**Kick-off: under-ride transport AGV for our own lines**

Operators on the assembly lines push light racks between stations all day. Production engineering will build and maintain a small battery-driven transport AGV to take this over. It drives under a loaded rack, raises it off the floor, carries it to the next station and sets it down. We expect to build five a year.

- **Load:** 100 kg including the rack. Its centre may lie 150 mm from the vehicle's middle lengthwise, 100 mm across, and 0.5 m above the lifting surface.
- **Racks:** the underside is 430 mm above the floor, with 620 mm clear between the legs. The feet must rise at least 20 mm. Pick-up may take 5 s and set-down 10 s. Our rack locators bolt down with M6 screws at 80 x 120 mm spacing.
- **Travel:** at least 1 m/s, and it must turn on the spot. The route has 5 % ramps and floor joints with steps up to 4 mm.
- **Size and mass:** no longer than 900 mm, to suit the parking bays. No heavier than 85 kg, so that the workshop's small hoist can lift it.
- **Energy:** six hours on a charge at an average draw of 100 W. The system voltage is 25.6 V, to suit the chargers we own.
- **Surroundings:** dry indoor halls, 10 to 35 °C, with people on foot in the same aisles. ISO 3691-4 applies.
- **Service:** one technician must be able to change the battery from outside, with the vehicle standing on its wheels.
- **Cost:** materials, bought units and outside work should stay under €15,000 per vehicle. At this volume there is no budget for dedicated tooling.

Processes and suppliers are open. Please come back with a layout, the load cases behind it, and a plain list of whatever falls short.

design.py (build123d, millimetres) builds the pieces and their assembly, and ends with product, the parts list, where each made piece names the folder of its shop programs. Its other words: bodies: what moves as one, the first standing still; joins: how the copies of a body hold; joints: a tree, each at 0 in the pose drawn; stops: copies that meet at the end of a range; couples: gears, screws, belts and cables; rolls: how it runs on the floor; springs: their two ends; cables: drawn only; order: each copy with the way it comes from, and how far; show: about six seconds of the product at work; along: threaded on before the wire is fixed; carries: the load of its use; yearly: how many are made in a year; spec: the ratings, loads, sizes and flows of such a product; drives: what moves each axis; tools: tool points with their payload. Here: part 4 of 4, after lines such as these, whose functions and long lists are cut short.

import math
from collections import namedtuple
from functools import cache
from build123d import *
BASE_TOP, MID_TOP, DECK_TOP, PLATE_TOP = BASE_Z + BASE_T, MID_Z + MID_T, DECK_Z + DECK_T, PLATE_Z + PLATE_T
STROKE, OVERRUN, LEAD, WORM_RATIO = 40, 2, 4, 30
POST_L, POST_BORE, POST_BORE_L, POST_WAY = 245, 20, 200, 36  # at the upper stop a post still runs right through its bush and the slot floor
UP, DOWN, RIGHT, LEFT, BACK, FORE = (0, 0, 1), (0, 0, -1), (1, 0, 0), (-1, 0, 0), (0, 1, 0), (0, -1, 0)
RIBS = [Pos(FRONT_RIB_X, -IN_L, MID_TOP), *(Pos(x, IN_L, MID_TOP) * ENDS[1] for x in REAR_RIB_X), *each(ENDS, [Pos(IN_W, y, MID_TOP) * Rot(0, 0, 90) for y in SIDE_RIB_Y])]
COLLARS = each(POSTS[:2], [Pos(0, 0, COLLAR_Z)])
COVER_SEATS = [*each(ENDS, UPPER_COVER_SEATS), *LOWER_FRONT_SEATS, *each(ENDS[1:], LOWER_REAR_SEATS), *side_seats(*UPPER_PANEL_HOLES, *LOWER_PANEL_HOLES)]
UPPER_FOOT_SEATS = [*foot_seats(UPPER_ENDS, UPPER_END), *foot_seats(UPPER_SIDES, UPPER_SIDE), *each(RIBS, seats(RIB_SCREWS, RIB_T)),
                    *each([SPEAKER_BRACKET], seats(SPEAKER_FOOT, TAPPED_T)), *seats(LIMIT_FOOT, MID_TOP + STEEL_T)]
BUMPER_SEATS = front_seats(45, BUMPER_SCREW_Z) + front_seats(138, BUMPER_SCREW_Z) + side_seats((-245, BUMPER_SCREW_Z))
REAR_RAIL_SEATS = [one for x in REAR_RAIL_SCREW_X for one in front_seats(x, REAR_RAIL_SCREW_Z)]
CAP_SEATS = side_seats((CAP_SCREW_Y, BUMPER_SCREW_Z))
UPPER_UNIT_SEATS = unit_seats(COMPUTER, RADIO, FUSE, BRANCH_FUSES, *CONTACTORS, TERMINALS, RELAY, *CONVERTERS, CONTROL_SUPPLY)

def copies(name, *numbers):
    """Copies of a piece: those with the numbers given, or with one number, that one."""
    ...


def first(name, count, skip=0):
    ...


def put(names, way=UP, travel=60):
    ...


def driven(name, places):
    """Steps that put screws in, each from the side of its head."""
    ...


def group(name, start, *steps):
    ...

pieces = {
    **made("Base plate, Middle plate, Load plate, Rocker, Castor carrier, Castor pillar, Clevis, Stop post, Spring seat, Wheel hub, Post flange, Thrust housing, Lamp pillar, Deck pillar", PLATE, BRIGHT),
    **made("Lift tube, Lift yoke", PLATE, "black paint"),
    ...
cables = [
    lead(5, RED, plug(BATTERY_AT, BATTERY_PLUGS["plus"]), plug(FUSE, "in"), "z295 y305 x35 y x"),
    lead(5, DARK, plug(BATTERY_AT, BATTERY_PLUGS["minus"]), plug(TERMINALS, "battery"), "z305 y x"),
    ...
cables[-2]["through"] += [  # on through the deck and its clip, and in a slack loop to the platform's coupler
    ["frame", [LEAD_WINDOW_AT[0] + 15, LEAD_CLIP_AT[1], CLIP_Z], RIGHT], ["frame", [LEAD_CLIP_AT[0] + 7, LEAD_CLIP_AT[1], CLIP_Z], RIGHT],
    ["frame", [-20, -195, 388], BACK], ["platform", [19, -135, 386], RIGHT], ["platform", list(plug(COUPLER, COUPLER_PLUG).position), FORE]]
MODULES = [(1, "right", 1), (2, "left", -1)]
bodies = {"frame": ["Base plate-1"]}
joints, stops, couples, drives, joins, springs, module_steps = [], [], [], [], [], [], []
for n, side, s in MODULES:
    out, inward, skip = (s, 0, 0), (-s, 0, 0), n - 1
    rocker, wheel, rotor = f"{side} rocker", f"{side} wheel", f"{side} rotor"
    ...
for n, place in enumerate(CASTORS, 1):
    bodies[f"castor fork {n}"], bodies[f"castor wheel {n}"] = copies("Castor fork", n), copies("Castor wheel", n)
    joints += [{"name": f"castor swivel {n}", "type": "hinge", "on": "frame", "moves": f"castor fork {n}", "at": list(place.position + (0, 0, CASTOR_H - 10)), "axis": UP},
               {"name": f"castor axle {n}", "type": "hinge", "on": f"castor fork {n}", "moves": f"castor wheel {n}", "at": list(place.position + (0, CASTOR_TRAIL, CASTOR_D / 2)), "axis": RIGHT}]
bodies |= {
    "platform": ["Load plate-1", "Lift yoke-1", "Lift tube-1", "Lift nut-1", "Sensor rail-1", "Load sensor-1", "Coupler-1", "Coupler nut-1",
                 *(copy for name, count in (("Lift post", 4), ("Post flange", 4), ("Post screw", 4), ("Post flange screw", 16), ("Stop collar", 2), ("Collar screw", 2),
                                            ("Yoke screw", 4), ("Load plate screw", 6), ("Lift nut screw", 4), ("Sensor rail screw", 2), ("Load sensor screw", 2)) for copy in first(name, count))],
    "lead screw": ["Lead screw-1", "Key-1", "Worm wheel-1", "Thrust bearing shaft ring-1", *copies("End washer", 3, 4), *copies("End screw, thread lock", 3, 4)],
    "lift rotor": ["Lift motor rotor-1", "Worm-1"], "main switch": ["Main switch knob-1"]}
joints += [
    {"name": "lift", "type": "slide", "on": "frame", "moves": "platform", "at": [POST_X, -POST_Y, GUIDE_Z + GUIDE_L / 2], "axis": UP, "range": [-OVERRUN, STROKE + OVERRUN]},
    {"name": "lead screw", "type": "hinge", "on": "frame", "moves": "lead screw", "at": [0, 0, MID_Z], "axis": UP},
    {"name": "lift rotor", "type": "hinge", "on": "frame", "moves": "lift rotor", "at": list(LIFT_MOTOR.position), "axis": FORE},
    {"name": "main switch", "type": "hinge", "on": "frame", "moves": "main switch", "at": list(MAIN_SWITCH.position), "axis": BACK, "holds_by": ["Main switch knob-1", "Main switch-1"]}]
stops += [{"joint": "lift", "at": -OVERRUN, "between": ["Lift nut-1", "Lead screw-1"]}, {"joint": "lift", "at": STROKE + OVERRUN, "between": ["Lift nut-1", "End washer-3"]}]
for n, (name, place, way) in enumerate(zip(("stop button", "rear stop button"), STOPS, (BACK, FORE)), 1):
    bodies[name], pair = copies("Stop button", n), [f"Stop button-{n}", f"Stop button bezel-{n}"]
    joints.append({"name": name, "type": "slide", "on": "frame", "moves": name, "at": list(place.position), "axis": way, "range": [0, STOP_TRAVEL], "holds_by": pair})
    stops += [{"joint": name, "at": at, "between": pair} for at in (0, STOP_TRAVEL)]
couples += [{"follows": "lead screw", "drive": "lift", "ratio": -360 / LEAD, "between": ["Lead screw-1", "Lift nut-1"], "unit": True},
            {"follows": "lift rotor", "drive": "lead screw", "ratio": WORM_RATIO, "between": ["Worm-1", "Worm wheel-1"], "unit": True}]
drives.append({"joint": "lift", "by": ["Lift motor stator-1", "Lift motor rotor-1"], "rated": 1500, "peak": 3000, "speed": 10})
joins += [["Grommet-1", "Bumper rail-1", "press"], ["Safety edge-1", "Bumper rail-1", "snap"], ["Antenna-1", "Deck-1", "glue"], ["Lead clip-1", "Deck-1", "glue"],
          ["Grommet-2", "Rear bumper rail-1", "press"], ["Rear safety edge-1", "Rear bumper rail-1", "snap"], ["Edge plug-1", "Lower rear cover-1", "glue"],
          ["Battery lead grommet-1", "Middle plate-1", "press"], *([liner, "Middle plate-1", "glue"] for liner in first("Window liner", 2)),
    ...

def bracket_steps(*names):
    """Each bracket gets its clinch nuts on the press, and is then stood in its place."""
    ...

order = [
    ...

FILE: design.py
    group("jack", "Middle plate-1", put([*first("Window liner", 2), "Battery lead grommet-1"]), put(first("Ball bush", 4), DOWN, 130), put(first("Ball bush screw", 16), DOWN),
          put(first("Deck pillar", 2)), put(first("Deck pillar screw", 2), DOWN),
          put("@housing"), put("@gearmotor", DOWN), put(first("Gearbox screw", 4)),
          put("@ram", UP, 110), put("Key", DOWN), put(copies("End washer", 4), DOWN), put(copies("End screw, thread lock", 4), DOWN)),
    put("@jack", UP, 120), put(first("Upright screw", 6, 6)),
    group("limits", "Limit bracket-1", put(first("Limit switch", 2), LEFT), put(first("Limit switch screw", 4), LEFT), put(first("Limit switch nut", 4), RIGHT)), put("@limits", BACK),
    group("speaker", "Speaker bracket-1", put("Speaker", BACK), put(first("Speaker screw", 4), BACK)), put("@speaker"),
    *bracket_steps("Upper end bracket", "Upper side bracket"), put(first("Cover rib", len(RIBS))), put(first("Upper bracket screw", len(UPPER_FOOT_SEATS))),
    put(["Computer-1", "Radio-1", "Fuse holder-1", "Branch fuse holder-1", *first("Contactor", 2), "Terminal block-1", "Safety relay-1", "Converter 12 V-1", "Converter 5 V-1", "Converter 24 V-1"]),
    put(first("Upper unit screw, thread lock", len(UPPER_UNIT_SEATS))),
    put(first("Standoff", 4)), put("IO board"), put(first("Board screw", 4)),
    put("Battery", BACK, 240), put("@padded clamp 2", BACK, 25), put(first("Clamp screw", 3, 3), BACK),
    group("stop", "Upper front cover-1", put(["Stop button bezel-1", "Stop button-1"], FORE), put("Stop button contacts", BACK)), put("@stop", FORE, 130),
    group("switches", "Upper rear cover-1", put(["Stop button bezel-2", "Stop button-2"], BACK), put(copies("Stop button contacts", 2), FORE),
          put(["Charge socket-1", "Start button-1", "Brake release button-1"], BACK), put([*first("Rear panel screw", 2), *first("Main switch screw", 2)], BACK),
          put(first("Main switch spacer", 2), FORE), put(["Main switch-1", "Main switch knob-1"], FORE), put([*first("Rear panel nut", 4), *first("Button nut", 2)], FORE)), put("@switches", BACK, 130),
    group("door", "Lower rear cover-1", put("Rear bumper rail", BACK, 180), put(first("Rear bumper screw", len(REAR_RAIL_SEATS)), BACK), put(first("Rear bumper nut", len(REAR_RAIL_SEATS)), FORE),
          put(copies("Grommet", 2), BACK), put("Rear safety edge", BACK, 180), put("Edge plug", FORE)),
    put("Lower front cover", FORE, 200), put("@door", BACK, 130),
    *(put([f"{row} side panel-{n}"], (s, 0, 0)) for n, _, s in MODULES for row in ("Lower", "Upper")),
    *driven("Cover screw, locking patch", COVER_SEATS),
    put("Bumper rail", FORE, 180), *driven("Bumper screw", BUMPER_SEATS), put("Grommet", LEFT), put("Safety edge", FORE, 180),
    put(["Right bumper cap-1", "Left bumper cap-1"], BACK), *driven("Bumper cap screw", CAP_SEATS),
    put("Deck"), put([*first("Deck screw, locking patch", 4), *first("Deck corner screw, locking patch", 2), *first("Deck side screw, locking patch", 8)]), put(["Antenna-1", "Lead clip-1"]),
    put("Lift yoke"), put(first("Yoke screw", 4)),
    *(group(f"post {n}", f"Lift post-{n}", put(copies("Post flange", n)), put(copies("Post screw", n)),
            *([put(copies("Stop collar", n), DOWN, POST_L), put(copies("Collar screw", n), FORE)] if n <= len(COLLARS) else [])) for n in range(1, 5)),
    # The posts stand in their bushes, on setting blocks, and the yoke on its screw; the plate's floating screws come last and take them as they stand.
    *(put(f"@post {n}", UP, POST_L + 10) for n in range(1, 5)),
    group("rail", "Sensor rail-1", put(["Load sensor-1", "Coupler-1"], FORE), put(first("Load sensor screw", 2), FORE), put("Coupler nut", BACK)),
    group("top", "Load plate-1", put("@rail", DOWN), put(first("Sensor rail screw", 2), DOWN)), put("@top"),
    put(first("Load plate screw", 6)), put(first("Post flange screw", 16)),
]

product = {
    "name": "Prototype transport AGV with lifting load plate",
    "yearly": 5,
    "pieces": pieces, "bodies": bodies, "joins": joins, "joints": joints, "stops": stops, "couples": couples, "springs": springs, "drives": drives, "cables": cables, "order": order,
    "rolls": {"along": FORE, "wheels": [*([f"{side} wheel", f"Tyre-{n}"] for n, side, _ in MODULES), *([f"castor axle {n}", f"Castor wheel-{n}"] for n in range(1, 5))]},
    # Rated load: 100 kg, its centre within 150 mm of the middle lengthwise and 100 mm across, and at most 0.5 m above the raised plate.
    # Within that the hull stays level on its castors on the stop ramp and in bends (0.5 m/s2), by estimate; a skid after a power loss (friction 0.7) is near the limit and to be tested. At rest it does so with the 100 kg 300 mm ahead of the middle or 280 mm behind it.
    "tools": [{"on": "Load plate-1", "at": [0, 0, PLATE_TOP], "payload_kg": 100}],
    "carries": [{"on": ["Load plate-1"], "newtons": 1000}],
    "show": [{"light": True, "seconds": 0.3}, {"move": {"roll": 300}, "seconds": 1.4}, {"move": {"lift": STROKE}, "seconds": 1.5},
             {"move": {"roll": 600}, "seconds": 1.4}, {"move": {"lift": 0}, "seconds": 1.4}],
    "spec": {"grams": 66000, "volts": 25.6, "watts": 100, "run_hours": 6},
}
